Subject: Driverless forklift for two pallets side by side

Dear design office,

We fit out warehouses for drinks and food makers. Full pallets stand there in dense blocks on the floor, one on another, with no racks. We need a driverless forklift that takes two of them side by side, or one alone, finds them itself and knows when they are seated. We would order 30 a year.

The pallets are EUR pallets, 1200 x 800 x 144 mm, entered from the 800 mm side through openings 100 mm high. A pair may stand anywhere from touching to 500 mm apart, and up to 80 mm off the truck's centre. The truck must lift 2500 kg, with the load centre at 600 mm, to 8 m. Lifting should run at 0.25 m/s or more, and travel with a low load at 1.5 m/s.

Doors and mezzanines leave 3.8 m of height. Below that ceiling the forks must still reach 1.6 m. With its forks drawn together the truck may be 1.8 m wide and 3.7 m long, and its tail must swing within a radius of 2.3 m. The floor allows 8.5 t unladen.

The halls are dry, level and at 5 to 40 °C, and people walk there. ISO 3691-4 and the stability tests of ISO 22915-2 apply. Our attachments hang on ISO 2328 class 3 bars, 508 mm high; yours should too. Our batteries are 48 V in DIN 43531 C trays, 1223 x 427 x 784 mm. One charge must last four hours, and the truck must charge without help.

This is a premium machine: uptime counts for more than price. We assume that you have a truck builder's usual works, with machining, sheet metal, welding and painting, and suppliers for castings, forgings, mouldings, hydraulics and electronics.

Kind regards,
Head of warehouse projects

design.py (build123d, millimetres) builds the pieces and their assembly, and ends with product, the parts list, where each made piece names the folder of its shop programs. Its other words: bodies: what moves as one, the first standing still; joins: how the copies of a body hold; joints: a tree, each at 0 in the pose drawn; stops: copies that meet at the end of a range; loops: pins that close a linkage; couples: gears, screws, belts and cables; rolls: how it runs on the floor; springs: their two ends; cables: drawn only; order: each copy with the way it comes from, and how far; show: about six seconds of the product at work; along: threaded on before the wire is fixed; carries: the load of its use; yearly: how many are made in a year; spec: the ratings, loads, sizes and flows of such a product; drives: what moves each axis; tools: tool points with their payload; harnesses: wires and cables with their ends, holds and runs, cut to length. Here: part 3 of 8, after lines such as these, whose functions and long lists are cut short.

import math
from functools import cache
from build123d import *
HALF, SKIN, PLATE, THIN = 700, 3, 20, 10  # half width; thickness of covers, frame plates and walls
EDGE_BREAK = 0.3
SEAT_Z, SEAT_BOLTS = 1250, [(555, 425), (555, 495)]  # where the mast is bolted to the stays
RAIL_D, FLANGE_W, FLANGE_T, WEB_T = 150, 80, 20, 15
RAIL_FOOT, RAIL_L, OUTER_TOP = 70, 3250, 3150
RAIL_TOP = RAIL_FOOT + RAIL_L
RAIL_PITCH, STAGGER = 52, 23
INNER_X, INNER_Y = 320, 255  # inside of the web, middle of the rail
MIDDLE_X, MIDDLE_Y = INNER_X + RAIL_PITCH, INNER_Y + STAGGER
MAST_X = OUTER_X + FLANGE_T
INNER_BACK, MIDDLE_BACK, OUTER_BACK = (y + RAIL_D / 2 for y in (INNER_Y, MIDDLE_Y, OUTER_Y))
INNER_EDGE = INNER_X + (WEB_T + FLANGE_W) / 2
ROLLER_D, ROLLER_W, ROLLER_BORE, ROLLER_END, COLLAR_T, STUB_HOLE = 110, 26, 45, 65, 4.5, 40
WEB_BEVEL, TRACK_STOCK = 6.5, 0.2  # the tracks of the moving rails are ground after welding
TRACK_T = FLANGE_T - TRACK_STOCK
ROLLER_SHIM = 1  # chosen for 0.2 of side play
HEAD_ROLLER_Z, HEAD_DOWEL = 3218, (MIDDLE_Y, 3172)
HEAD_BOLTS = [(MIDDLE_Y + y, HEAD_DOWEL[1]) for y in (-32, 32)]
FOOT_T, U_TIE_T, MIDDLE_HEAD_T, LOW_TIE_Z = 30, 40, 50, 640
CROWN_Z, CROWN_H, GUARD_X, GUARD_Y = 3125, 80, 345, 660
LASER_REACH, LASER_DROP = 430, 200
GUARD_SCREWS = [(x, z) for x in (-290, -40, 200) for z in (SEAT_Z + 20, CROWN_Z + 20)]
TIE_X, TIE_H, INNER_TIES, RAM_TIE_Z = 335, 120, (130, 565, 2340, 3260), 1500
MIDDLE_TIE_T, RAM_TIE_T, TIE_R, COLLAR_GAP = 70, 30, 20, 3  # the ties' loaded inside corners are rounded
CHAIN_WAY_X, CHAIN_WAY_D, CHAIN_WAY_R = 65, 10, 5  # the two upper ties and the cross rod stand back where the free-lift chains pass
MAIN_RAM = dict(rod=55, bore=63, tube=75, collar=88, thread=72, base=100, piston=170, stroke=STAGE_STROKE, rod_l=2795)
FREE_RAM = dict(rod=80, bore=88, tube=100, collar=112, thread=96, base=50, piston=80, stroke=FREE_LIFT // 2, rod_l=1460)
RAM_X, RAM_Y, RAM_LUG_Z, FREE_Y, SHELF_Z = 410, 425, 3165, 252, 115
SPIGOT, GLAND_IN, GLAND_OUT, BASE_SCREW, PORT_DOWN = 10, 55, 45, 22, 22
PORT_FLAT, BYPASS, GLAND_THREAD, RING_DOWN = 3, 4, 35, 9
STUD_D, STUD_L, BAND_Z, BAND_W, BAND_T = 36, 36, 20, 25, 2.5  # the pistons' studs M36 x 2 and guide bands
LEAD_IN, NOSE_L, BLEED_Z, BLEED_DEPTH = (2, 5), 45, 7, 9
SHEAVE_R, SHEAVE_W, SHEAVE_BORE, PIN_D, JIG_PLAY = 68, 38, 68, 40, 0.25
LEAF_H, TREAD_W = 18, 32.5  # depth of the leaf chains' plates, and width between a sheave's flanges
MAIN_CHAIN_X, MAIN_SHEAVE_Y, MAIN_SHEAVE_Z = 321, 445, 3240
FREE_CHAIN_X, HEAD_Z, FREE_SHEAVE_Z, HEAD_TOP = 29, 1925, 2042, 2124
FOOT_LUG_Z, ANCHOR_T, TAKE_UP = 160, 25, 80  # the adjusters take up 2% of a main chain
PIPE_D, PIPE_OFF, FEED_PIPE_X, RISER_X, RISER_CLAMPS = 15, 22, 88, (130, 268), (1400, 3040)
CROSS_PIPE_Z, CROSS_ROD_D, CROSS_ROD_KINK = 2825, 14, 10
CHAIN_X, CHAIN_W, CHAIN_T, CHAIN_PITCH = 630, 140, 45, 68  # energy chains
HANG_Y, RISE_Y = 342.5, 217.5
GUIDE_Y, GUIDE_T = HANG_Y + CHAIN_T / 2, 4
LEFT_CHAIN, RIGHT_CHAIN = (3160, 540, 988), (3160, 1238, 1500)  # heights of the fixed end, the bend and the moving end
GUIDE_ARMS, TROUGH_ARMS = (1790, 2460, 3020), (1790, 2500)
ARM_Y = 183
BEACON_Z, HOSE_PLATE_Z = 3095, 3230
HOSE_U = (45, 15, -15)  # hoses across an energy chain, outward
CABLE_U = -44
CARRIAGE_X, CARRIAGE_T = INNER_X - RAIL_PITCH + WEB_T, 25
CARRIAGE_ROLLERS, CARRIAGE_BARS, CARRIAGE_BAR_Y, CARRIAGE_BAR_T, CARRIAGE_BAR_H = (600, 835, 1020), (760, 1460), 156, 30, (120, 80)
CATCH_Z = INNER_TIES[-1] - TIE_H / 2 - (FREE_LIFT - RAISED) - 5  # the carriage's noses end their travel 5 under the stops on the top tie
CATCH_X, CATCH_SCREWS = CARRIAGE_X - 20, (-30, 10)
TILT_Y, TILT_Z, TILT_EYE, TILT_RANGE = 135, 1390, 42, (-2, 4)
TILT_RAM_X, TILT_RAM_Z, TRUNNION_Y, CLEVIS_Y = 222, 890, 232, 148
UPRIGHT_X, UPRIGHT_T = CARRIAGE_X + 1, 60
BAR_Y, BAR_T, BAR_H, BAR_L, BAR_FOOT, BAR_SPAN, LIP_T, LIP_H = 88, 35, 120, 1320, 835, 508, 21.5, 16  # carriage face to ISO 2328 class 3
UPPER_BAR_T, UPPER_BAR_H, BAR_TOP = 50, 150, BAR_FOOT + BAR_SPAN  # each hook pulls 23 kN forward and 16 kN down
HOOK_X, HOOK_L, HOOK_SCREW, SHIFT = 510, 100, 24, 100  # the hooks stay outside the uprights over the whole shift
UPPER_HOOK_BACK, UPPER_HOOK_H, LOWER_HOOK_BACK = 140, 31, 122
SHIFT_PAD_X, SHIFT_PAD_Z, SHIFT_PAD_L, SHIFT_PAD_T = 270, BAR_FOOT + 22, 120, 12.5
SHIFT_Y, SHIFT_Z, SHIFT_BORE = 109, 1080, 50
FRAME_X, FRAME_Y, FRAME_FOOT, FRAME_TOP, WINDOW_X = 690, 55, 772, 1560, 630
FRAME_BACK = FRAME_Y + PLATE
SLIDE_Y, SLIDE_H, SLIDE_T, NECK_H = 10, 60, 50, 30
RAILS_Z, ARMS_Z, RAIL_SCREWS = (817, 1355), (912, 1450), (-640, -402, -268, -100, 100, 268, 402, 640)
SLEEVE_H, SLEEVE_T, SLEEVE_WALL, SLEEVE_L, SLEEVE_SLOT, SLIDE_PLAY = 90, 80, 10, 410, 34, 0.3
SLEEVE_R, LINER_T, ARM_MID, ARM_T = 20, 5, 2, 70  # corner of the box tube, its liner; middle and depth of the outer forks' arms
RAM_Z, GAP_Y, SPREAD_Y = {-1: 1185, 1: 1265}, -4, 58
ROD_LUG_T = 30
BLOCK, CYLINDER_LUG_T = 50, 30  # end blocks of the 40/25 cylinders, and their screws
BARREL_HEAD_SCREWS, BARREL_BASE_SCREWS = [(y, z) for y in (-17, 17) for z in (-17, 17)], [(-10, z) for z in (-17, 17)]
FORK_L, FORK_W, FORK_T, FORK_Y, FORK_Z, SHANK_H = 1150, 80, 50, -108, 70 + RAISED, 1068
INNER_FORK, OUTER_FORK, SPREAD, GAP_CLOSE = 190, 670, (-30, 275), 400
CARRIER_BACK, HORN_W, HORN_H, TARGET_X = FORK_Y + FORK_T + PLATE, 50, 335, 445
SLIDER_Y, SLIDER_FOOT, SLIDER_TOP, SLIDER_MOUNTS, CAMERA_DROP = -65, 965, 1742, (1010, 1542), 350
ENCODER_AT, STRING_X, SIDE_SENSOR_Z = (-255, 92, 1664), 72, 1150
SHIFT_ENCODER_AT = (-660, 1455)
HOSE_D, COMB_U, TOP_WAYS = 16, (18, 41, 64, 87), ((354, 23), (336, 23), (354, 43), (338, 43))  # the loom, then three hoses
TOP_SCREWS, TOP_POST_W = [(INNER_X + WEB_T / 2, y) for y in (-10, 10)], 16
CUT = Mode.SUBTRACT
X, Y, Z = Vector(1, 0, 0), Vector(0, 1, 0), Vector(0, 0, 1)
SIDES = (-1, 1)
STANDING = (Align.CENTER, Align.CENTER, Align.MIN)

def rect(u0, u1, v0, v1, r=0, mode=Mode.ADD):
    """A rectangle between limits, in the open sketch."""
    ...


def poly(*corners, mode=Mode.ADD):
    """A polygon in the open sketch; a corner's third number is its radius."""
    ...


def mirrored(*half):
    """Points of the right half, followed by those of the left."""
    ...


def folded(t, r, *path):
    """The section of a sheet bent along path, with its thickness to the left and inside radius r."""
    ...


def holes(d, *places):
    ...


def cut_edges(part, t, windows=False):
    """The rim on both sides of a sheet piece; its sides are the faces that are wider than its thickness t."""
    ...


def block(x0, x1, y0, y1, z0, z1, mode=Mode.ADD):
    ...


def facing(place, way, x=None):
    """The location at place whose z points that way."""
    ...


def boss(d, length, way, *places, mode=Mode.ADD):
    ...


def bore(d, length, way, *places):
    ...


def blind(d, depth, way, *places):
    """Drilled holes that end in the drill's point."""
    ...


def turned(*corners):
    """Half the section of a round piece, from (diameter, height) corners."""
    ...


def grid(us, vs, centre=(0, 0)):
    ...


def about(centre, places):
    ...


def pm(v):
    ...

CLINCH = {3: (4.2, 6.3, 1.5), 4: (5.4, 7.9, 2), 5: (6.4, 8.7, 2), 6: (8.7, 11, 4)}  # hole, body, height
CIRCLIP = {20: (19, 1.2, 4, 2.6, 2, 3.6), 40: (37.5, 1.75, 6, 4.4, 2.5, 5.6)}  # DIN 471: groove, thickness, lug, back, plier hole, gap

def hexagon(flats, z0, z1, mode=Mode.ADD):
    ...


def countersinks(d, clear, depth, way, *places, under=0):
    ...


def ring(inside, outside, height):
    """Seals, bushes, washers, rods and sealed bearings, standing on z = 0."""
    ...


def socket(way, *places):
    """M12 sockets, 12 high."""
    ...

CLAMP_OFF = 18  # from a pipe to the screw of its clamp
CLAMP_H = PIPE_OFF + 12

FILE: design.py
@cache
def make_roller_head():
    with BuildPart() as head:
        with BuildSketch(Plane.YZ):
            poly((MIDDLE_Y - 52, OUTER_TOP), (MIDDLE_Y + 52, OUTER_TOP), (MIDDLE_Y + 52, HEAD_ROLLER_Z + 55, 15), (MIDDLE_Y - 52, HEAD_ROLLER_Z + 55, 15))
            holes(16, *HEAD_BOLTS)
            holes(14, HEAD_DOWEL)
            holes(STUB_HOLE, (MIDDLE_Y, HEAD_ROLLER_Z))
        extrude(amount=FLANGE_T / 2, both=True)
    return head.part


@cache
def make_roller_stub():
    with BuildPart() as stub:  # its spigot fills the hole, and is welded from the back in a groove 8 deep
        with BuildSketch(Plane.XZ):
            turned((0, -WEB_T), (STUB_HOLE - 14, -WEB_T), (STUB_HOLE - 0.1, 8 - WEB_T), (STUB_HOLE - 0.1, 0), (60, 0), (60, COLLAR_T), (ROLLER_BORE + 0.02, COLLAR_T), (ROLLER_BORE + 0.02, 29), (ROLLER_BORE - 2, 30), (0, 30))
        revolve(axis=Axis.Z)
    return stub.part


@cache
def make_mast_roller(d=ROLLER_D, width=ROLLER_W):
    with BuildPart() as roller:  # with a thrust pad for the next web
        with BuildSketch(Plane.XZ):
            top = RAIL_PITCH - WEB_T - COLLAR_T - ROLLER_SHIM - 0.2
            turned((ROLLER_BORE + 2, 0), (d - 2, 0), (d, 1), (d, width - 1), (d - 2, width), (60, width), (54, top), (0, top), (0, ROLLER_W), (ROLLER_BORE, ROLLER_W), (ROLLER_BORE, 1))
        revolve(axis=Axis.Z)
    return roller.part


def make_mast_guard(dressed=True):
    with BuildPart() as guard:
        with BuildSketch(Plane.XY.offset(SEAT_Z)):
            folded(SKIN, SKIN, *mirrored((GUARD_X, GUARD_Y - 60), (GUARD_X, GUARD_Y)))
        extrude(amount=CROWN_Z + 35 - SEAT_Z)
        bore(9, SKIN, -Y, *[(x, GUARD_Y, z) for x, z in GUARD_SCREWS])
        bore(CLINCH[6][0], SKIN, -Y, *[(x + CLAMP_OFF, GUARD_Y, z) for x, z in grid(RISER_X, RISER_CLAMPS)])
        if dressed:
            chamfer(cut_edges(guard.part, SKIN), EDGE_BREAK)
    return guard.part


GUIDE_HALF = CHAIN_W / 2 + 9
GUIDE_SCREWS = (-CHAIN_X - 30, -CHAIN_X + 30)


@cache
def make_guide_arm():
    with BuildPart() as arm:
        with BuildSketch(Plane.XZ):
            poly((-CHAIN_X - 60, -35), (-MAST_X, -45), (-MAST_X, 45), (-CHAIN_X - 60, 35))
            holes(5, *grid(GUIDE_SCREWS, [0]))
        extrude(amount=-THIN)
    return arm.part


@cache
def make_guide_rib():
    tip = GUIDE_HALF + 2 - CHAIN_X
    with BuildPart() as rib:  # two make a channel of each arm
        with BuildSketch():
            poly((tip, 0), (tip, -30), (-MAST_X, -45), (-MAST_X, 0))
        extrude(amount=4, both=True)
    return rib.part


def chain_screws(top):
    return grid(pm(CHAIN_W / 2 - 10), [top + 20])


def make_left_chain_guide(dressed=True):
    with BuildPart() as guide:
        with BuildSketch(Plane.XY.offset(LEFT_CHAIN[1] + 30)):
            folded(GUIDE_T, GUIDE_T, *mirrored((GUIDE_HALF, -55), (GUIDE_HALF, GUIDE_T)))
        extrude(amount=HOSE_PLATE_Z - LEFT_CHAIN[1] - 30)
        countersinks(5, 5.5, GUIDE_T, Y, *[(x + CHAIN_X, 0, z) for x, z in grid(GUIDE_SCREWS, GUIDE_ARMS)])
        bore(CLINCH[6][0], GUIDE_T, Y, *[(x, 0, z) for x, z in chain_screws(LEFT_CHAIN[0])])
        bore(CLINCH[5][0], GUIDE_T, X, *[(-GUIDE_HALF, -32, BEACON_Z + z) for z in pm(48)])
        if dressed:
            chamfer(cut_edges(guide.part, GUIDE_T), EDGE_BREAK)
    return guide.part


@cache
def make_hose_plate():
    with BuildPart() as plate:
        with BuildSketch():
            rect(-32, GUIDE_HALF, -50, GUIDE_T)
            holes(18, *grid(HOSE_U, [-CHAIN_T / 2]))
        extrude(amount=THIN / 2, both=True)
    return plate.part


def energy_chain(fixed, bend, moving, w=CHAIN_W, t=CHAIN_T, r=(HANG_Y - RISE_Y) / 2, pitch=CHAIN_PITCH):
    """Side bands and cross bars of a chain that hangs at y = r and rises at y = -r; its links are drawn as one."""
    band = w / 10
    links = [*(Pos(r, z) for z in range(fixed - pitch // 4, bend, -pitch)), *(Pos(-r, z) for z in range(moving - pitch // 4, bend, -pitch)),
             *(Pos(0, bend) * Rot(0, 0, a) * Pos(r, 0) for a in (-30, -90, -150))]
    with BuildSketch(Plane.YZ.offset(-w / 2), Plane.YZ.offset(w / 2 - band)) as bands:
        with Locations((0, bend)):
            Circle(r + t / 2)
            Circle(r - t / 2, mode=CUT)
        rect(*pm(2 * r), bend, bend + 2 * r, mode=CUT)
        rect(r - t / 2, r + t / 2, bend, fixed)
        rect(-r - t / 2, -r + t / 2, bend, moving)
        with Locations(*links):
            Circle(t / 7, mode=CUT)  # link pins
    extrude(bands.sketch, amount=band)
    with BuildSketch(Plane.YZ) as bars:
        with Locations(*links), Locations(*grid(pm(0.43 * t), [0])):
            Rectangle(0.1 * t, 0.38 * pitch)
    extrude(bars.sketch, amount=w / 2 - band / 2, both=True)


def mast_chain(heights, s):
    back, x = (HANG_Y - RISE_Y + CHAIN_T) / 2, s * CABLE_U
    with BuildPart() as chain:
        energy_chain(*heights)
        block(*pm(CHAIN_W / 2), back - 5, back, heights[0], heights[0] + 35)
        block(x - 4, x + 4, back - 16, back, heights[0], heights[0] + 5)
        block(x - 4, x + 4, back - 16, back - 12, heights[0], heights[0] + 26)  # tooth for a cable tie
        bore(6.6, 5, -Y, *[(x, back, z) for x, z in chain_screws(heights[0])])
    return chain.part


def make_left_chain_end():
    with BuildPart() as end:
        block(*pm(CHAIN_W / 2), ARM_Y + THIN - RISE_Y, CHAIN_T / 2, 0.3, 45)
        block(*pm(CHAIN_W / 2 - 4), 3 - CHAIN_T / 2, CHAIN_T, 0, 45, CUT)
        for u in (CABLE_U, *HOSE_U):  # teeth for cable ties
            block(-u - 4, 4 - u, -CHAIN_T / 2, -HOSE_D / 2, 0.3, 5)
            block(-u - 4, 4 - u, -HOSE_D / 2 - 4, -HOSE_D / 2, 0.3, 26)
        bore(6, 30, -Y, *[(x, 0, z) for x, z in chain_screws(0)])
    return end.part


def make_right_chain_end():
    with BuildPart() as end:
        block(CHAIN_W / 2 + 0.3, CHAIN_W / 2 + 10, *pm(CHAIN_T / 2), -30, 40)
        bore(6, 10, X, *[(CHAIN_W / 2, 0, z) for z in (-5, 25)])
    return end.part


def make_beacon():
    with BuildPart() as beacon:
        boss(84, 85, Z, (0, 0, 0))
        fillet(beacon.edges().group_by(Axis.Z)[-1], 22)
        block(*pm(12), *pm(56), 0, 4)
        bore(5.5, 4, Z, *grid([0], pm(48)))
    return beacon.part


def make_laser_bracket(dressed=True):
    with BuildPart() as bracket:  # holds the laser so far behind the guard that this hides only 70 degrees
        with BuildSketch(Plane.YZ):
            folded(5, 6, (0, 20), (0, -LASER_DROP), (LASER_REACH + 65, -LASER_DROP))
        extrude(amount=75, both=True)
        bore(9, 5, Y, *[(x, 0, 0) for x in pm(30)])
        bore(CLINCH[6][0], 5, Z, *[(x, LASER_REACH, -LASER_DROP) for x in pm(64)])
        if dressed:
            chamfer(cut_edges(bracket.part, 5), EDGE_BREAK)
    return bracket.part


def make_laser_rib(dressed=True):
    foot, tip = 5 - LASER_DROP, LASER_REACH - 60
    with BuildPart() as rib:
        with BuildSketch(Plane.YZ):
            poly((5, 10), (5, foot + 12), (17, foot), (tip, foot), (tip, foot + 15), (20, 10))
        extrude(amount=2.5, both=True)
        if dressed:
            chamfer(cut_edges(rib.part, 5), EDGE_BREAK)
    return rib.part


def make_navigation_laser():
    with BuildPart() as laser:
        Box(144, 60, 5, align=STANDING)
        Box(110, 110, 90, align=STANDING)
        boss(100, 70, Z, (0, 0, 90))
        bore(6.6, 5, Z, *grid(pm(64), [0]))
        socket(-Y, (-40, -55, 25))
    return laser.part


RISER_FOOT, RISER_RUNS, RISER_KINK, PIPE_BEND = 1340, (1780, 50, 90), 25, 45


def riser_path():
    tangent = PIPE_BEND * math.tan(math.radians(RISER_KINK / 2))
    low = Vector(0, RISER_RUNS[0] + tangent)
    high = low + Vector(0, RISER_RUNS[1] + 2 * tangent).rotate(Axis.Z, RISER_KINK)
    return [(0, 0), (0, low.Y), (high.X, high.Y), (high.X, high.Y + tangent + RISER_RUNS[2])]


@cache
def make_riser_pipe():
    with BuildPart() as pipe:
        with BuildLine(Plane.YZ):
            FilletPolyline(*riser_path(), radius=PIPE_BEND)
        with BuildSketch():
            Circle(PIPE_D / 2)
            Circle(PIPE_D / 2 - 2, mode=CUT)
        sweep()
    return pipe.part


FEED_PIPE = (355, 3290)


def make_feed_pipe():
    return ring(PIPE_D - 4, PIPE_D, FEED_PIPE[1] - FEED_PIPE[0])


def cross_rod_path():
    slant = CHAIN_WAY_D / math.tan(math.radians(CROSS_ROD_KINK))
    return mirrored((TIE_X, 0), (CHAIN_WAY_X + slant, 0), (CHAIN_WAY_X, CHAIN_WAY_D))


def make_cross_rod():
    with BuildPart() as rod:  # cranked round the free-lift chains
        with BuildLine():
            FilletPolyline(*cross_rod_path(), radius=PIPE_BEND)
        with BuildSketch(Plane.YZ.offset(TIE_X)):
            Circle(CROSS_ROD_D / 2)
        sweep()
    return rod.part


@cache
def make_pipe_clamp():
    with BuildPart() as clamp:
        block(-12, CLAMP_OFF + 9, -CLAMP_H, 0, *pm(12))
        bore(PIPE_D, 24, Z, (0, -PIPE_OFF, -12))
        bore(6.6, CLAMP_H, -Y, (CLAMP_OFF, 0, 0))
        bore(11, 2, Y, (CLAMP_OFF, -CLAMP_H, 0))
    return clamp.part


# ---------------------------------------------------------------- middle and inner stage
@cache
def make_rail_web(bevelled=True):
    with BuildPart() as web:  # the double-bevel seams are welded through and stand 3 out of it; the rollers pass at 5.5
        Box(RAIL_L, RAIL_D - 2 * TRACK_T, WEB_T)
        if bevelled:
            chamfer(web.edges().filter_by(Axis.X), WEB_BEVEL)
        bore(STUB_HOLE, WEB_T, Z, *[(s * (RAIL_L / 2 - ROLLER_END), -s * STAGGER, -WEB_T / 2) for s in SIDES])
        blind(5, 14, -X, *[(RAIL_L / 2, y, 0) for _, y in TOP_SCREWS])
    return web.part


@cache
def make_plain_flange():
    with BuildPart() as flange:
        Box(FLANGE_W, TRACK_T, RAIL_L)
    return flange.part


@cache
def make_notched_flange(stock=0):
    with BuildPart() as flange:
        with BuildSketch(Plane.XZ.offset(TRACK_T / 2)):
            Rectangle(FLANGE_W, RAIL_L)
            rect(WEB_T / 2 + 2, FLANGE_W, -RAIL_L, 2 * ROLLER_END - RAIL_L / 2, 10, CUT)  # room for a roller
        extrude(amount=-TRACK_T - stock)
    return flange.part


CHEEK_OUT = MAIN_CHAIN_X + SHEAVE_W / 2


@cache
def make_middle_tie():
    way = MAIN_RAM["collar"] / 2 + COLLAR_GAP
    with BuildPart() as tie:  # bowed round the main chains and hollowed for the rams' collars
        with BuildSketch():
            poly(*mirrored((CHEEK_OUT + 2, 408, TIE_R), (CHEEK_OUT + 2, MIDDLE_BACK), (386, MIDDLE_BACK), (386, RAM_Y), (RAM_X - way, RAM_Y), (RAM_X - way, 462, 25)))
            holes(2 * way, *grid(pm(RAM_X), [RAM_Y]))
        extrude(amount=MIDDLE_TIE_T)
    return tie.part


def make_middle_head(dressed=True):
    knee = (CHEEK_OUT, 385, 25), (CHEEK_OUT, MIDDLE_BACK), (MIDDLE_X, MIDDLE_BACK - FLANGE_T)  # covers the sheave cheek
    with BuildPart() as head:
        with BuildSketch():
            poly(*mirrored(*knee, (MIDDLE_X, MIDDLE_Y - 70, 25), (420, MIDDLE_Y - 70), (420, MIDDLE_BACK), (362, 460)))
        extrude(amount=MIDDLE_HEAD_T)
        if dressed:
            chamfer(cut_edges(head.part, MIDDLE_HEAD_T), EDGE_BREAK)
    return head.part


@cache
def make_outer_sheave_cheek():
    with BuildPart() as cheek:
        with BuildSketch(Plane.YZ):
            poly((MIDDLE_BACK, RAM_LUG_Z), (MAIN_SHEAVE_Y + 30, RAM_LUG_Z), (MAIN_SHEAVE_Y + 45, MAIN_SHEAVE_Z), (MAIN_SHEAVE_Y + 15, RAIL_TOP), (MIDDLE_BACK, RAIL_TOP))
            holes(PIN_D + JIG_PLAY, (MAIN_SHEAVE_Y, MAIN_SHEAVE_Z))
        extrude(amount=PLATE / 2, both=True)
    return cheek.part


@cache
def make_inner_sheave_cheek():
    with BuildPart() as cheek:
        with BuildSketch(Plane.YZ):
            poly((390, RAIL_TOP), (390, MAIN_SHEAVE_Z - 42, 30), (MAIN_SHEAVE_Y + 45, MAIN_SHEAVE_Z - 42, 30), (MAIN_SHEAVE_Y + 45, MAIN_SHEAVE_Z + 20), (MAIN_SHEAVE_Y + 15, RAIL_TOP))
            holes(PIN_D, (MAIN_SHEAVE_Y, MAIN_SHEAVE_Z))
        extrude(amount=PLATE / 2, both=True)
        bore(8, 30, -Y, (0, MAIN_SHEAVE_Y + 45, MAIN_SHEAVE_Z))
    return cheek.part


@cache
def make_ram_lug():
    with BuildPart() as lug:
        with BuildSketch():
            poly((CHEEK_OUT + PLATE, MIDDLE_BACK), (418, MIDDLE_BACK), (RAM_X + 30, RAM_Y - 25), (RAM_X + 30, RAM_Y + 35, 25), (CHEEK_OUT + PLATE, RAM_Y + 35))
            holes(17.5, (RAM_X, RAM_Y))
        extrude(amount=U_TIE_T / 2, both=True)
    return lug.part


@cache
def make_inner_tie(thick=PLATE):
    with BuildPart() as tie:
        with BuildSketch(Plane.XZ):
            Rectangle(2 * TIE_X, TIE_H)
            holes(6, (FEED_PIPE_X + CLAMP_OFF, 0))
        extrude(amount=-thick)
    return tie.part


@cache
def make_upper_tie():
    with BuildPart() as tie:  # recessed for the free-lift chains
        add(make_inner_tie(PLATE + CHAIN_WAY_D))
        with BuildSketch():
            rect(*pm(CHAIN_WAY_X), *pm(CHAIN_WAY_D), CHAIN_WAY_R)
        extrude(amount=TIE_H / 2, both=True, mode=CUT)
    return tie.part


def make_top_tie():
    with BuildPart() as tie:
        add(make_upper_tie())
        bore(12, PLATE + CHAIN_WAY_D, Y, *[(x, 0, z) for x, z in grid(pm(CATCH_X), CATCH_SCREWS)])
    return tie.part


@cache
def make_carriage_stop():
    with BuildPart() as stop:  # keeps the carriage in the rails if its chains go slack
        block(*pm(20), -PLATE, 0, -TIE_H / 2, 35)
        countersinks(12, 13.5, PLATE, Y, *[(0, -PLATE, z) for z in CATCH_SCREWS])
    return stop.part


def make_ram_tie():
    with BuildPart() as tie:
        with BuildSketch(Plane.XZ):
            rect(*pm(TIE_X), -150, ANCHOR_T / 2)
            rect(*pm(55), -60, -ANCHOR_T / 2, TIE_R, CUT)  # room for the anchor nuts
        extrude(amount=-RAM_TIE_T)
    return tie.part


def make_ram_saddle():
    with BuildPart() as saddle:
        with BuildSketch():
            poly(*mirrored((70, FREE_Y + 5), (70, INNER_BACK)))
            with Locations((0, FREE_Y)):
                Circle(FREE_RAM["collar"] / 2)
            holes(FREE_RAM["tube"] + 1, (0, FREE_Y))
            holes(16.5, *grid(pm(FREE_CHAIN_X), [FREE_Y + SHEAVE_R - 3]))
        extrude(amount=ANCHOR_T / 2, both=True)
    return saddle.part


def make_ram_shelf():
    flange = (INNER_EDGE - FLANGE_W, INNER_BACK - TRACK_T)
    with BuildPart() as shelf:  # spans from web to web, and forms an angle with the lowest tie
        with BuildSketch():
            poly(*mirrored((110, FREE_Y - 52, 20), (150, FREE_Y + 3, 10), (INNER_X, FREE_Y + 3), (INNER_X, flange[1]), flange, (flange[0], INNER_BACK)))
        extrude(amount=-U_TIE_T)
        countersinks(12, 13.5, U_TIE_T, Z, *[(0, FREE_Y + y, -U_TIE_T) for y in pm(BASE_SCREW)])
    return shelf.part


@cache
def make_chain_lug():
    with BuildPart() as lug:
        with BuildSketch():
            poly((MAIN_CHAIN_X - 70, INNER_BACK + PLATE), (TIE_X + 2, INNER_BACK + PLATE), (TIE_X + 2, 400, 10), (MAIN_CHAIN_X - 25, 400, 10))
            holes(17.5, (MAIN_CHAIN_X, MAIN_SHEAVE_Y - SHEAVE_R))
        extrude(amount=ANCHOR_T / 2, both=True)
    return lug.part


def make_left_chain_arm():
    with BuildPart() as arm:
        with BuildSketch(Plane.XZ):
            poly((-CHAIN_X - CHAIN_W / 2, -10), (-INNER_EDGE, -10), (-INNER_EDGE, 90), (-CHAIN_X - CHAIN_W / 2, 50))
            holes(6.6, *[(x - CHAIN_X, z) for x, z in chain_screws(0)])
        extrude(amount=-THIN)
    return arm.part


TROUGH_FOOT, TROUGH_TOP = 1600, 3285
TROUGH_SCREWS = [*grid((580, 630, 680), (TROUGH_TOP - 20, TROUGH_TOP - 55)), *grid([580], TROUGH_ARMS)]
TROUGH_Y = ARM_Y - SKIN


def make_head_arm(dressed=True):
    with BuildPart() as arm:
        with BuildSketch(Plane.XZ):
            rect(INNER_EDGE, CHAIN_X + CHAIN_W / 2, TROUGH_TOP - 75, TROUGH_TOP)
            holes(8, *TROUGH_SCREWS[:6])
        extrude(amount=-THIN)
        if dressed:
            chamfer(cut_edges(arm.part, THIN), EDGE_BREAK)
    return arm.part


@cache
def make_trough_arm():
    with BuildPart() as arm:
        with BuildSketch(Plane.XZ):
            rect(INNER_EDGE, CHAIN_X + 40, *pm(35))
            holes(8, (TROUGH_SCREWS[-1][0], 0))
        extrude(amount=-THIN)
    return arm.part


def make_chain_trough(dressed=True):
    with BuildPart() as trough:  # the rising strand glides on it
        with BuildSketch(Plane.XZ):
            rect(CHAIN_X - CHAIN_W / 2, CHAIN_X + CHAIN_W / 2, TROUGH_FOOT, TROUGH_TOP, 4)
            holes(9, *TROUGH_SCREWS)
        extrude(amount=-SKIN)
        if dressed:
            chamfer(cut_edges(trough.part, SKIN), EDGE_BREAK)
    return trough.part


def make_chain_hanger(dressed=True):
    with BuildPart() as hanger:
        with BuildSketch(Plane.XY.offset(RIGHT_CHAIN[0] - 10)):
            folded(6, 14, (GUIDE_HALF, 6), (-GUIDE_HALF - 20, 6), (-GUIDE_HALF - 20, ARM_Y + THIN - GUIDE_Y))
        extrude(amount=TROUGH_TOP - RIGHT_CHAIN[0])
        bore(CLINCH[6][0], 6, Y, *[(x, 0, z) for x, z in chain_screws(RIGHT_CHAIN[0])])
        block(-32, GUIDE_HALF, 0, 6, HOSE_PLATE_Z, TROUGH_TOP, CUT)
        if dressed:
            chamfer(cut_edges(hanger.part, 6), EDGE_BREAK)
    return hanger.part


# ---------------------------------------------------------------- lift rams, sheaves and anchors
def tube_length(ram):
    return SPIGOT + ram["piston"] + ram["stroke"]


def oil_port(ram):
    return (ram["tube"] / 2 - PORT_FLAT, 0, ram["base"] - PORT_DOWN)


def ram_base(ram):
    high, d, spigot = ram["base"], ram["tube"], ram["bore"] - 0.4
    with BuildPart() as base:
        with BuildSketch(Plane.XZ):
            turned((0, 0), (d - 2, 0), (d, 1), (d, high - 3.5), (d - 7, high), (spigot, high), (spigot, high + SPIGOT - 1), (spigot - 2, high + SPIGOT), (0, high + SPIGOT))
        revolve(axis=Axis.Z)
        blind(12, 22, Z, *grid([0], pm(BASE_SCREW)))
        block(d / 2 - PORT_FLAT, d, *pm(d), 0, high, CUT)  # sealing face of the oil port M18 x 1.5, ISO 9974
        blind(18, 18, -X, oil_port(ram))
        blind(10, d / 2 + 5, -X, oil_port(ram))
        blind(11, SPIGOT + PORT_DOWN + 7, -Z, (0, 0, high + SPIGOT))
    return base.part


def ram_collar(ram):
    d, thread, tube = ram["collar"], ram["thread"], ram["tube"] + 0.4
    with BuildPart() as collar:
        with BuildSketch(Plane.XZ):
            turned((tube, -30), (d - 4, -30), (d, -28), (d, GLAND_IN), (thread + 4, GLAND_IN), (thread + 2, GLAND_IN - 3), (thread + 2, GLAND_THREAD + 4), (thread, GLAND_THREAD + 3), (thread, 0), (tube, 0))
        revolve(axis=Axis.Z)
    return collar.part


SEAL_Z, SEAL_H, WIPER_H, SEAL_LIP = 15, 8, 7, 1.4  # the lip is drawn free, smaller than the rod


def ram_gland(ram):
    guide, thread, d = ram["rod"] + 0.1, ram["thread"], ram["collar"]
    relief, land, groove = GLAND_THREAD - GLAND_IN, thread + 1.9, thread - 2.7  # the O-ring is squeezed by 22%
    with BuildPart() as head:
        with BuildSketch(Plane.XZ):
            turned((guide + 2, -GLAND_IN), (thread - 3, -GLAND_IN), (thread, 1.5 - GLAND_IN), (thread, relief), (thread - 3, relief), (thread - 3, relief + 5), (land, relief + 5),
                   (land, -RING_DOWN - 2), (groove, -RING_DOWN - 2), (groove, 2 - RING_DOWN), (land, 2 - RING_DOWN), (land, 0), (d, 0), (d, GLAND_OUT - 2), (d - 4, GLAND_OUT),
                   (ram["rod"] + 10, GLAND_OUT), (ram["rod"] + 10, GLAND_OUT - WIPER_H), (guide, GLAND_OUT - WIPER_H),
                   (guide, SEAL_Z + SEAL_H), (ram["rod"] + 10, SEAL_Z + SEAL_H), (ram["rod"] + 10, SEAL_Z), (guide, SEAL_Z), (guide, 1 - GLAND_IN))
        revolve(axis=Axis.Z)
        blind(5, 8, -Z, *[(x, 0, GLAND_OUT) for x in pm(d / 2 - 6.5)])  # for a pin spanner
        blind(6, BLEED_DEPTH, X, bleeder(ram).position)  # lets the air out from under the seal
        bore(2.5, d / 2, X, bleeder(ram).position)
    return head.part


def ram_piston(ram):
    d, high, groove, neck = ram["bore"] - 1, ram["piston"], ram["bore"] - 2 * BAND_T, STUD_D - 3
    with BuildPart() as piston:  # at the top stop and 210 bar the stud's neck carries 88 kN, 103 MPa
        with BuildSketch(Plane.XZ):
            turned((0, 0), (d - 4, 0), (d, 2), (d, BAND_Z), (groove, BAND_Z), (groove, BAND_Z + BAND_W), (d, BAND_Z + BAND_W), (d, high),
                   (neck, high), (neck, high + 5), (STUD_D, high + 5), (STUD_D, high + STUD_L - 2), (STUD_D - 4, high + STUD_L), (0, high + STUD_L))
        revolve(axis=Axis.Z)
        block(ram["bore"] / 2 - BYPASS, d, *pm(d), 0, high, CUT)  # it only guides and stops: the oil passes by this flat, under the band
    return piston.part


def guide_band(ram):
    return ring(ram["bore"] - 2 * BAND_T, ram["bore"] - 0.15, BAND_W)


def bleeder(ram):
    return facing((-ram["collar"] / 2, 0, BLEED_Z), -X)


@cache
def make_bleed_screw():
    with BuildPart() as screw:  # its cone seats in the gland
        with BuildSketch(Plane.XZ):
            turned((0, -BLEED_DEPTH - 1.8), (4, -BLEED_DEPTH - 0.6), (4, 2 - BLEED_DEPTH), (6, 2 - BLEED_DEPTH), (6, 6), (4, 6), (5, 9), (0, 9))
        revolve(axis=Axis.Z)
        hexagon(8, 1, 5)
    return screw.part


@cache
def make_rod_nose():
    d, neck = MAIN_RAM["rod"], STUD_D - 3
    with BuildPart() as nose:  # leads the rod into its seal, and stays outside the gland; the rod is too long for the lathe
        with BuildSketch(Plane.XZ):
            turned((0, -STUD_L), (STUD_D - 4, -STUD_L), (STUD_D, 2 - STUD_L), (STUD_D, -5), (neck, -5), (neck, 0), (d, 0), (d, NOSE_L - LEAD_IN[1]), (d - 2 * LEAD_IN[0], NOSE_L), (0, NOSE_L))
        revolve(axis=Axis.Z)
        blind(16, 36, -Z, (0, 0, NOSE_L))
    return nose.part


CAP_SCREWS = grid(pm(27), [0])


@cache
def make_main_rod():
    length = MAIN_RAM["rod_l"] - NOSE_L
    with BuildPart() as rod:
        Cylinder(MAIN_RAM["rod"] / 2, length, align=STANDING)
        blind(STUD_D, STUD_L + 8, Z, (0, 0, 0))
        blind(STUD_D, STUD_L + 8, -Z, (0, 0, length))
    return rod.part


def make_free_rod():
    d, length = FREE_RAM["rod"], FREE_RAM["rod_l"]
    with BuildPart() as rod:
        with BuildSketch(Plane.XZ):  # the cone leads the rod into its seal
            turned((0, 0), (d, 0), (d, length - LEAD_IN[1]), (d - 2 * LEAD_IN[0], length), (0, length))
        revolve(axis=Axis.Z)
        blind(STUD_D, STUD_L + 8, Z, (0, 0, 0))
        blind(10, 26, -Z, *[(*p, length) for p in CAP_SCREWS])
    return rod.part


def ram_tube(ram):
    return ring(ram["bore"], ram["tube"], tube_length(ram))


def make_main_ram_base():
    return ram_base(MAIN_RAM)


def make_main_ram_tube():
    return ram_tube(MAIN_RAM)


def make_main_ram_collar():
    return ram_collar(MAIN_RAM)


def make_main_ram_gland():
    return ram_gland(MAIN_RAM)


def make_main_ram_piston():
    return ram_piston(MAIN_RAM)


def make_free_ram_base():
    return ram_base(FREE_RAM)


def make_free_ram_tube():
    return ram_tube(FREE_RAM)


def make_free_ram_collar():
    return ram_collar(FREE_RAM)


def make_free_ram_gland():
    return ram_gland(FREE_RAM)


def make_free_ram_piston():
    return ram_piston(FREE_RAM)


def make_head_cap():
    with BuildPart() as disc:
        with BuildSketch():
            Circle(45)
            holes(11, *CAP_SCREWS)
        extrude(amount=PLATE)
    return disc.part


def make_head_plate():
    with BuildPart() as plate:
        with BuildSketch(Plane.YZ):
            poly(*mirrored((38, HEAD_Z + PLATE), (60, FREE_SHEAVE_Z), (60, HEAD_TOP)))
            holes(PIN_D, (0, FREE_SHEAVE_Z))
        extrude(amount=PLATE / 2, both=True)
    return plate.part


def make_chain_keeper():
    with BuildPart() as keeper:
        with BuildSketch():
            RectangleRounded(110, 140, 10)
        extrude(amount=6)
    return keeper.part


@cache
def make_sheave():
    w, rim, tread, seat = SHEAVE_W / 2 - 0.5, 2 * SHEAVE_R + 8, 2 * SHEAVE_R - LEAF_H, SHEAVE_BORE - 0.05
    flank = TREAD_W / 2
    with BuildPart() as sheave:  # tread and flanges to ISO 4347 for leaf chain LH1244
        with BuildSketch(Plane.XZ):
            turned((SHEAVE_BORE + 1, -w), (rim, -w), (rim, -flank), (tread, -flank), (tread, flank), (rim, flank), (rim, w), (SHEAVE_BORE + 1, w), (seat, w - 0.5), (seat, 0.5 - w))
        revolve(axis=Axis.Z)
    return sheave.part


def headed_pin(d, grip, play=0.02):
    """A pin with a head below z = 0 and a groove to DIN 471 beyond its grip."""
    shank, groove, clip = d - play, CIRCLIP[d][0], CIRCLIP[d][1] + 0.1
    with BuildPart() as pin:
        with BuildSketch(Plane.XZ):
            turned((0, -6), (d + 8, -6), (d + 10, -5), (d + 10, 0), (shank, 0), (shank, grip), (groove, grip), (groove, grip + clip), (shank, grip + clip), (shank, grip + 5), (d - 2, grip + 6), (0, grip + 6))
        revolve(axis=Axis.Z)
    return pin.part


TILT_END_PLAY = 1.5  # under each pin's head, so that the uprights take the side thrust
MAIN_GRIP, FREE_GRIP, TILT_GRIP, CLEVIS_GRIP = SHEAVE_W + 2 * PLATE + 0.2, 2 * SHEAVE_W + PLATE + 0.2, TILT_END_PLAY + CARRIAGE_T + UPRIGHT_T + 1.4, 44.2


@cache
def make_main_sheave_pin():
    return headed_pin(PIN_D, MAIN_GRIP)


def make_free_sheave_pin():
    return headed_pin(PIN_D, FREE_GRIP)


@cache
def make_tilt_pin():
    return headed_pin(PIN_D, TILT_GRIP)


@cache
def make_clevis_pin():
    return headed_pin(20, CLEVIS_GRIP, play=-0.024)


ANCHOR_H, ANCHOR_L, ADJUSTER_L = 40, 60, 140


@cache
def chain_anchor(stud_l):
    with BuildPart() as anchor:  # for leaf chain LH1244
        block(*pm(14), *pm(9), 0, ANCHOR_H)
        boss(16, stud_l, -Z, (0, 0, 0))
        with Locations(*[(x, 0, ANCHOR_H) for x in pm(6)]):
            Box(6.5, 20, 44, mode=CUT)
        bore(8, 28, X, (-14, 0, ANCHOR_H - 10))
    return anchor.part


# ---------------------------------------------------------------- carriage and tilt frame
CARRIAGE_FRONT, CARRIAGE_BACK = (CARRIAGE_BAR_Y + s * CARRIAGE_BAR_T / 2 for s in SIDES)
CARRIAGE_IN = CARRIAGE_X - CARRIAGE_T
CARRIAGE_THROAT = CARRIAGE_FRONT + 10  # room for the fork bars when they tilt

YOKE_Z = CARRIAGE_BARS[0] - CARRIAGE_BAR_H[0] / 2
TRUNNION_X = TILT_RAM_X - 36 - PLATE / 2
TRUNNION_SCREWS = grid(pm(TRUNNION_X), pm(35))


@cache
def make_carriage_side():
    with BuildPart() as side:
        with BuildSketch(Plane.YZ):
            poly((205, 555, 15), (305, 555, 15), (305, CATCH_Z - 90), (INNER_BACK - 4, CATCH_Z - 50), (INNER_BACK - 4, CATCH_Z), (305, CATCH_Z), (305, 1180),
                 (CARRIAGE_THROAT, 1180), (CARRIAGE_THROAT, 830), (CARRIAGE_FRONT, 822), (CARRIAGE_FRONT, YOKE_Z), (205, 685))
            holes(STUB_HOLE, *grid([INNER_Y], CARRIAGE_ROLLERS))
            holes(24, (TRUNNION_Y, TILT_RAM_Z))
        extrude(amount=CARRIAGE_T / 2, both=True)
    return side.part


@cache
def make_carriage_horn():
    with BuildPart() as horn:
        with BuildSketch(Plane.YZ):
            poly((CARRIAGE_THROAT, 1180), (305, 1180), (305, 1260), (200, 1545), (150, 1545),
                 (TILT_Y - TILT_EYE, TILT_Z + 50, 30), (TILT_Y - TILT_EYE, TILT_Z - 32, 20), (CARRIAGE_THROAT, BAR_TOP - 3, 12))
            holes(PIN_D + 4, (TILT_Y, TILT_Z))
            holes(9, (185, TILT_Z + 70), (225, TILT_Z - 70))  # for clamping while it is bored
        extrude(amount=CARRIAGE_T / 2, both=True)
    return horn.part


def make_upper_carriage_bar():
    with BuildPart() as bar:
        Box(2 * CARRIAGE_IN, CARRIAGE_BAR_T, CARRIAGE_BAR_H[1])
    return bar.part


def make_lower_carriage_bar():
    with BuildPart() as bar:
        Box(2 * CARRIAGE_IN, CARRIAGE_BAR_T, CARRIAGE_BAR_H[0])
        bore(13.5, CARRIAGE_BAR_T, Y, *[(x, -CARRIAGE_BAR_T / 2, z) for x, z in TRUNNION_SCREWS])
    return bar.part


def make_chain_yoke():
    with BuildPart() as yoke:
        with BuildSketch():
            rect(*pm(70), CARRIAGE_FRONT - 8, 205)
            holes(FREE_RAM["collar"] + 4, (0, FREE_Y))
            holes(16.5, *grid(pm(FREE_CHAIN_X), [FREE_Y - SHEAVE_R]))
        extrude(amount=-ANCHOR_T)
    return yoke.part


@cache
def make_trunnion_cheek():
    with BuildPart() as cheek:
        with BuildSketch(Plane.YZ):
            poly((CARRIAGE_BACK, YOKE_Z), (215, YOKE_Z), (TRUNNION_Y + 32, TILT_RAM_Z - 20), (TRUNNION_Y + 32, TILT_RAM_Z + 30, 20), (CARRIAGE_BACK, TILT_RAM_Z + 30, 20))
            holes(24, (TRUNNION_Y, TILT_RAM_Z))
        extrude(amount=PLATE / 2, both=True)
        blind(12, 28, Y, *[(0, CARRIAGE_BACK, CARRIAGE_BARS[0] + z) for z in pm(35)])
    return cheek.part


def make_chain_driver(dressed=True):
    with BuildPart() as driver:  # reaches round the trough to the right energy chain
        with BuildSketch():
            reach = CHAIN_X + CHAIN_W / 2 + 16
            folded(6, 14, (CARRIAGE_X, 160), (reach, 160), (reach, RISE_Y + 22))
        extrude(amount=30, both=True)
        bore(6.6, 6, -X, *[(reach, RISE_Y, z) for z in pm(15)])
        if dressed:
            chamfer(cut_edges(driver.part, 6), EDGE_BREAK)
    return driver.part


def make_fork_bar(thick=BAR_T, high=BAR_H):
    with BuildPart() as bar:  # hook lip to ISO 2328 class 3
        with BuildSketch(Plane.YZ):
            rect(0, thick, -high, 0)
            rect(LIP_T, thick, -LIP_H, 0, mode=CUT)
        extrude(amount=BAR_L / 2, both=True)
        chamfer(bar.faces().filter_by(Axis.X).edges(), EDGE_BREAK)
    return bar.part


def make_upper_fork_bar():
    return make_fork_bar(UPPER_BAR_T, UPPER_BAR_H)


@cache
def make_tilt_upright():
    front, seat, nose, under = BAR_Y + BAR_T, BAR_Y + UPPER_BAR_T, TILT_Y - TILT_EYE, BAR_TOP - UPPER_BAR_H
    lip, waist = (BAR_Y + LIP_T, BAR_TOP - LIP_H), BAR_Y + 25  # the hoses pass before its waist
    with BuildPart() as upright:  # its jaws are dressed to the fork bars, and welded all round
        with BuildSketch(Plane.YZ):
            poly((front, BAR_FOOT + 25), (front + 30, BAR_FOOT + 25), (TILT_Y + 33, under - 40), (TILT_Y + 36, BAR_TOP - 70), (TILT_Y + 36, TILT_Z + 38, 34), (nose, TILT_Z + 38, 15),
                 (nose, BAR_TOP), (lip[0], BAR_TOP), lip, (seat, lip[1]), (seat, under), (waist, under),
                 (waist, SHIFT_Z + 42, 20), (FRAME_BACK + 2, SHIFT_Z + 32), (FRAME_BACK + 2, SHIFT_Z - 32), (nose, BAR_FOOT + BAR_H), (front, BAR_FOOT + BAR_H))
            holes(PIN_D, (TILT_Y, TILT_Z))
            cylinder_holes(SHIFT_Y, SHIFT_Z)
        extrude(amount=UPRIGHT_T / 2, both=True)
        bore(8, 30, Y, (0, nose, TILT_Z))
    return upright.part


def cylinder_holes(y, z):
    """Way of the rod and the four screws of a cylinder's head."""
    holes(27, (y, z))
    holes(9, *about((y, z), BARREL_HEAD_SCREWS))


@cache
def make_tilt_lug():
    with BuildPart() as lug:
        with BuildSketch(Plane.YZ):
            poly((BAR_Y + BAR_T - CLEVIS_Y, -30), (20, -20, 16), (20, 20, 16), (BAR_Y + BAR_T - CLEVIS_Y, 30))
            holes(20, (0, 0))
        extrude(amount=PLATE / 2, both=True)
    return lug.part


def make_tilt_barrel():
    with BuildPart() as barrel:
        block(*pm(35.7), *pm(18), *pm(32))
        boss(62, 78, Y, (0, 18, 0))
        boss(23.9, 110, X, (-55, 0, 0))
        bore(50, 76, Y, (0, 8, 0))
        bore(30.1, 30, Y, (0, -18, 0))
        boss(18, 20, Z, (0, 5, 30), (0, 70, 28))
    return barrel.part


def make_tilt_rod():
    with BuildPart() as rod:
        block(*pm(22), -18, 34, *pm(18))
        block(*pm(10.3), -18, 24, *pm(18), CUT)
        bore(20.08, 44, X, (-22, 0, 0))
        boss(30, 100, Y, (0, 34, 0))
        boss(49.9, 16, Y, (0, 131, 0))
    return rod.part


# ---------------------------------------------------------------- pallet handler
HOOK_HOLES = pm(28)
HOOK_SCREWS, SHIFT_PAD_SCREWS = ([(s * x + u, z) for s in SIDES for u in HOOK_HOLES] for x, z in ((HOOK_X, BAR_FOOT - HOOK_SCREW), (SHIFT_PAD_X, SHIFT_PAD_Z)))
SHIFT_ENCODER_SCREWS = grid([0], pm(60), SHIFT_ENCODER_AT)
SIDE_SENSOR_SCREWS = grid([12 - FRAME_X], pm(18), (0, SIDE_SENSOR_Z))
SIDE_SENSOR_L, SIDE_SENSOR_SOCKET = 108, (-96, 20, 30)  # its conduit stays clear of the fork bar at full shift
STRING_SENSORS = [(-1, 1000), (1, 1000), (1, 1075)]  # side and height


def make_handler_frame(dressed=True):
    with BuildPart() as frame:
        with BuildSketch(Plane.XZ):
            rect(*pm(FRAME_X), FRAME_FOOT, FRAME_TOP, 10)
            rect(*pm(WINDOW_X), 1405, 1525, 10, CUT)
            rect(*pm(WINDOW_X), 1146, 1305, mode=CUT)
            for s in SIDES:
                rect(s * 110, s * WINDOW_X, 880, 1120, 15, CUT)
            holes(13.5, *grid(RAIL_SCREWS, RAILS_Z))
            holes(12, *HOOK_SCREWS)
            holes(9, *grid(pm(18), SLIDER_MOUNTS))
            holes(6, *SHIFT_PAD_SCREWS)
            holes(5, *SIDE_SENSOR_SCREWS, *SHIFT_ENCODER_SCREWS, *[(s * STRING_X, z + v) for s, z in STRING_SENSORS for v in pm(30)])
        extrude(amount=-PLATE)
        if dressed:
            chamfer(cut_edges(frame.part, PLATE, windows=True), EDGE_BREAK)
    return frame.part


@cache
def make_guide_rail():
    with BuildPart() as rail:
        Box(2 * FRAME_X, SLIDE_T, SLIDE_H)
        blind(12, 28, -Y, *[(x, SLIDE_T / 2, 0) for x in RAIL_SCREWS])
    return rail.part


@cache
def make_rail_neck():
    with BuildPart() as neck:
        block(*pm(FRAME_X), SLIDE_T / 2, FRAME_Y - SLIDE_Y, *pm(NECK_H / 2))
        bore(13.5, SLIDE_T, Y, *[(x, 0, 0) for x in RAIL_SCREWS])
    return neck.part


HOOK_PLAY, HOOK_FINGER, LINER_TOP, LINER_LEG, WEAR = 0.5, 14, 6, 3, 1  # the screws' heads lie WEAR under the sliding faces
LIP_Y, LIP_BACK = BAR_Y + LIP_T / 2, BAR_Y + LIP_T + 0.1
GREASE_Y = LIP_BACK - 4  # the grease comes out beside the liner's leg
UPPER_THROAT, LOWER_THROAT = (BAR_Y - HOOK_PLAY, LIP_BACK + LINER_LEG, LINER_TOP + 0.1), (BAR_Y - 2 * HOOK_PLAY, BAR_Y + LIP_T + HOOK_PLAY, HOOK_PLAY)  # front, back, floor


def hook(high, reach, front, back, floor):
    """For a bar to ISO 2328 class 3, whose edge is z = 0."""
    with BuildSketch(Plane.YZ) as section:
        rect(FRAME_BACK, reach, -HOOK_FINGER, high)
        rect(front, back, -HOOK_FINGER, floor, mode=CUT)
    extrude(section.sketch, amount=HOOK_L / 2, both=True)


@cache
def make_upper_hook():
    with BuildPart() as part:
        hook(UPPER_HOOK_H, UPPER_HOOK_BACK, *UPPER_THROAT)
        blind(5, 12, Z, *[(x, LIP_Y, UPPER_THROAT[2]) for x in HOOK_HOLES])
        bore(6, UPPER_HOOK_H, Z, (0, GREASE_Y, 0))
    return part.part


@cache
def make_lower_hook():
    with BuildPart() as part:  # only keeps the handler from lifting off
        hook(45, LOWER_HOOK_BACK, *LOWER_THROAT)
        bore(13.5, 50, Y, *[(x, FRAME_BACK, HOOK_SCREW) for x in HOOK_HOLES])
    return part.part


@cache
def make_hook_liner():
    _, back, top = UPPER_THROAT
    with BuildPart() as liner:  # runs greased
        block(*pm(HOOK_L / 2), back - 25, back, top - 20, top)
        block(*pm(HOOK_L), FRAME_BACK, LIP_BACK, -20, top - LINER_TOP, CUT)
        countersinks(5, 5.5, LINER_TOP, Z, *[(x, LIP_Y, top - LINER_TOP) for x in HOOK_HOLES], under=WEAR)
        bore(6, LINER_TOP, -Z, (0, GREASE_Y, top))
    return liner.part


@cache
def make_shift_pad():
    with BuildPart() as pad:  # runs greased
        block(*pm(SHIFT_PAD_L / 2), 0, SHIFT_PAD_T, *pm(20))
        countersinks(6, 6.6, SHIFT_PAD_T, -Y, *[(x, SHIFT_PAD_T, 0) for x in HOOK_HOLES], under=WEAR)
        blind(6, 22, -Z, (0, SHIFT_PAD_T / 2, 20))  # grease way
        bore(4, SHIFT_PAD_T, Y, (0, 0, 2))
    return pad.part


@cache
def make_cylinder_post():
    with BuildPart() as post:
        with BuildSketch(Plane.YZ):
            rect(28, 84, 1146, 1305)
            holes(9, *[p for z in RAM_Z.values() for p in about((SPREAD_Y, z), BARREL_BASE_SCREWS)])
        extrude(amount=PLATE / 2, both=True)
    return post.part


@cache
def make_rod_lug():
    with BuildPart() as lug:
        with BuildSketch(Plane.YZ):
            poly((FRAME_BACK - SHIFT_Y, -30), (24, -24, 15), (24, 24, 15), (FRAME_BACK - SHIFT_Y, 30))
            holes(13.5, (0, 0))
        extrude(amount=ROD_LUG_T / 2, both=True)
    return lug.part


@cache
def make_cylinder_lug():
    with BuildPart() as lug:  # takes the cylinders' thrust; the outer fork's load goes through its sleeves into the two arms
        with BuildSketch(Plane.YZ):
            poly((CARRIER_BACK, -43), (20, -43), (82, -26, 15), (82, 26, 15), (20, 43), (CARRIER_BACK, 43))
            cylinder_holes(GAP_Y, 0)
            holes(13.5, (SPREAD_Y, 0))
        extrude(amount=CYLINDER_LUG_T / 2, both=True)
    return lug.part


CYLINDER_HEAD, CYLINDER_PISTON, CYLINDER_BASE = 35, 25, 25


def barrel_length(stroke):
    return CYLINDER_HEAD + CYLINDER_PISTON + stroke + CYLINDER_BASE


@cache
def cylinder_barrel(stroke, d=40):
    """A cylinder of bore d with square end blocks; its head's face is x = 0 and the rod leaves toward +x."""
    length, half = barrel_length(stroke), d / 2 + 5
    with BuildPart() as barrel:
        boss(d + 8, length, -X, (0, 0, 0))
        block(-CYLINDER_HEAD, 0, *pm(half), *pm(half))
        block(-length, CYLINDER_BASE - length, *pm(half), *pm(half))
        bore(d, stroke + CYLINDER_PISTON, -X, (-CYLINDER_HEAD, 0, 0))
        bore(25.1, CYLINDER_HEAD, -X, (0, 0, 0))
        bore(8, 20, -X, *[(0, *p) for p in BARREL_HEAD_SCREWS])
        bore(8, 20, X, *[(-length, *p) for p in BARREL_BASE_SCREWS])
    return barrel.part


@cache
def cylinder_rod(reach, left, d=40):
    """The rod, standing reach out of the head with left of its stroke to go."""
    with BuildPart() as rod:
        boss(25, reach + CYLINDER_HEAD + left, -X, (reach, 0, 0))
        boss(d - 0.1, CYLINDER_PISTON, -X, (-CYLINDER_HEAD - left, 0, 0))
        bore(12, 26, -X, (reach, 0, 0))
    return rod.part


SPREAD_STROKE = SPREAD[1] - SPREAD[0]
SPREAD_HEAD = WINDOW_X - PLATE - barrel_length(SPREAD_STROKE)
GAP_HEAD, SHIFT_HEAD = INNER_FORK - CYLINDER_LUG_T / 2, UPRIGHT_X + UPRIGHT_T
SPREAD_REACH, GAP_REACH, SHIFT_REACH = SPREAD_HEAD + GAP_HEAD, OUTER_FORK - ROD_LUG_T / 2 - GAP_HEAD, SHIFT_HEAD - ROD_LUG_T / 2


def liner_section(bar, corner, gap, way):
    rect(*pm(bar / 2 + LINER_T - 0.05), *pm(SLIDE_H / 2 + LINER_T - 0.05), corner)
    Rectangle(bar + 2 * SLIDE_PLAY, SLIDE_H + 2 * SLIDE_PLAY, mode=CUT)
    rect(0, way * SLEEVE_T, *pm(gap / 2), mode=CUT)


@cache
def make_long_sleeve():
    with BuildPart() as sleeve:
        with BuildSketch(Plane.YZ):
            RectangleRounded(SLEEVE_T, SLEEVE_H, SLEEVE_R)
            RectangleRounded(SLEEVE_T - 2 * SLEEVE_WALL, SLEEVE_H - 2 * SLEEVE_WALL, SLEEVE_R - SLEEVE_WALL, mode=CUT)  # broached to size
            rect(0, SLEEVE_T, *pm(SLEEVE_SLOT / 2), mode=CUT)  # passes the rail's neck
        extrude(amount=SLEEVE_L / 2, both=True)
        bore(8, SLEEVE_WALL, Z, (0, 0, -SLEEVE_H / 2))
    return sleeve.part


@cache
def make_long_liner():
    with BuildPart() as liner:
        with BuildSketch(Plane.YZ):
            liner_section(SLIDE_T, SLEEVE_R - SLEEVE_WALL, SLEEVE_SLOT, 1)
        extrude(amount=SLEEVE_L / 2, both=True)
        bore(8.2, SLEEVE_H / 2, -Z, (0, 0, 0))
    return liner.part


@cache
def make_short_sleeve(stock=0):
    half = ARM_T / 2 + LINER_T
    with BuildPart() as sleeve:  # a broached U, which the carrier closes
        with BuildSketch(Plane.YZ):
            rect(-half, half + SLEEVE_WALL, *pm(SLEEVE_H / 2))
            rect(-half, half - stock, *pm(SLIDE_H / 2 + LINER_T - stock), mode=CUT)
        extrude(amount=FORK_W / 2, both=True)
        if not stock:
            bore(8, SLEEVE_WALL, -Z, (0, 0, SLEEVE_H / 2))
    return sleeve.part


@cache
def make_sleeve_packer():
    with BuildPart() as packer:  # sets the long sleeve back, so that the outer carrier passes it with 8 to spare
        block(*pm(FORK_W / 2 - 5), CARRIER_BACK, SLIDE_Y - SLEEVE_T / 2, *pm(25))
    return packer.part
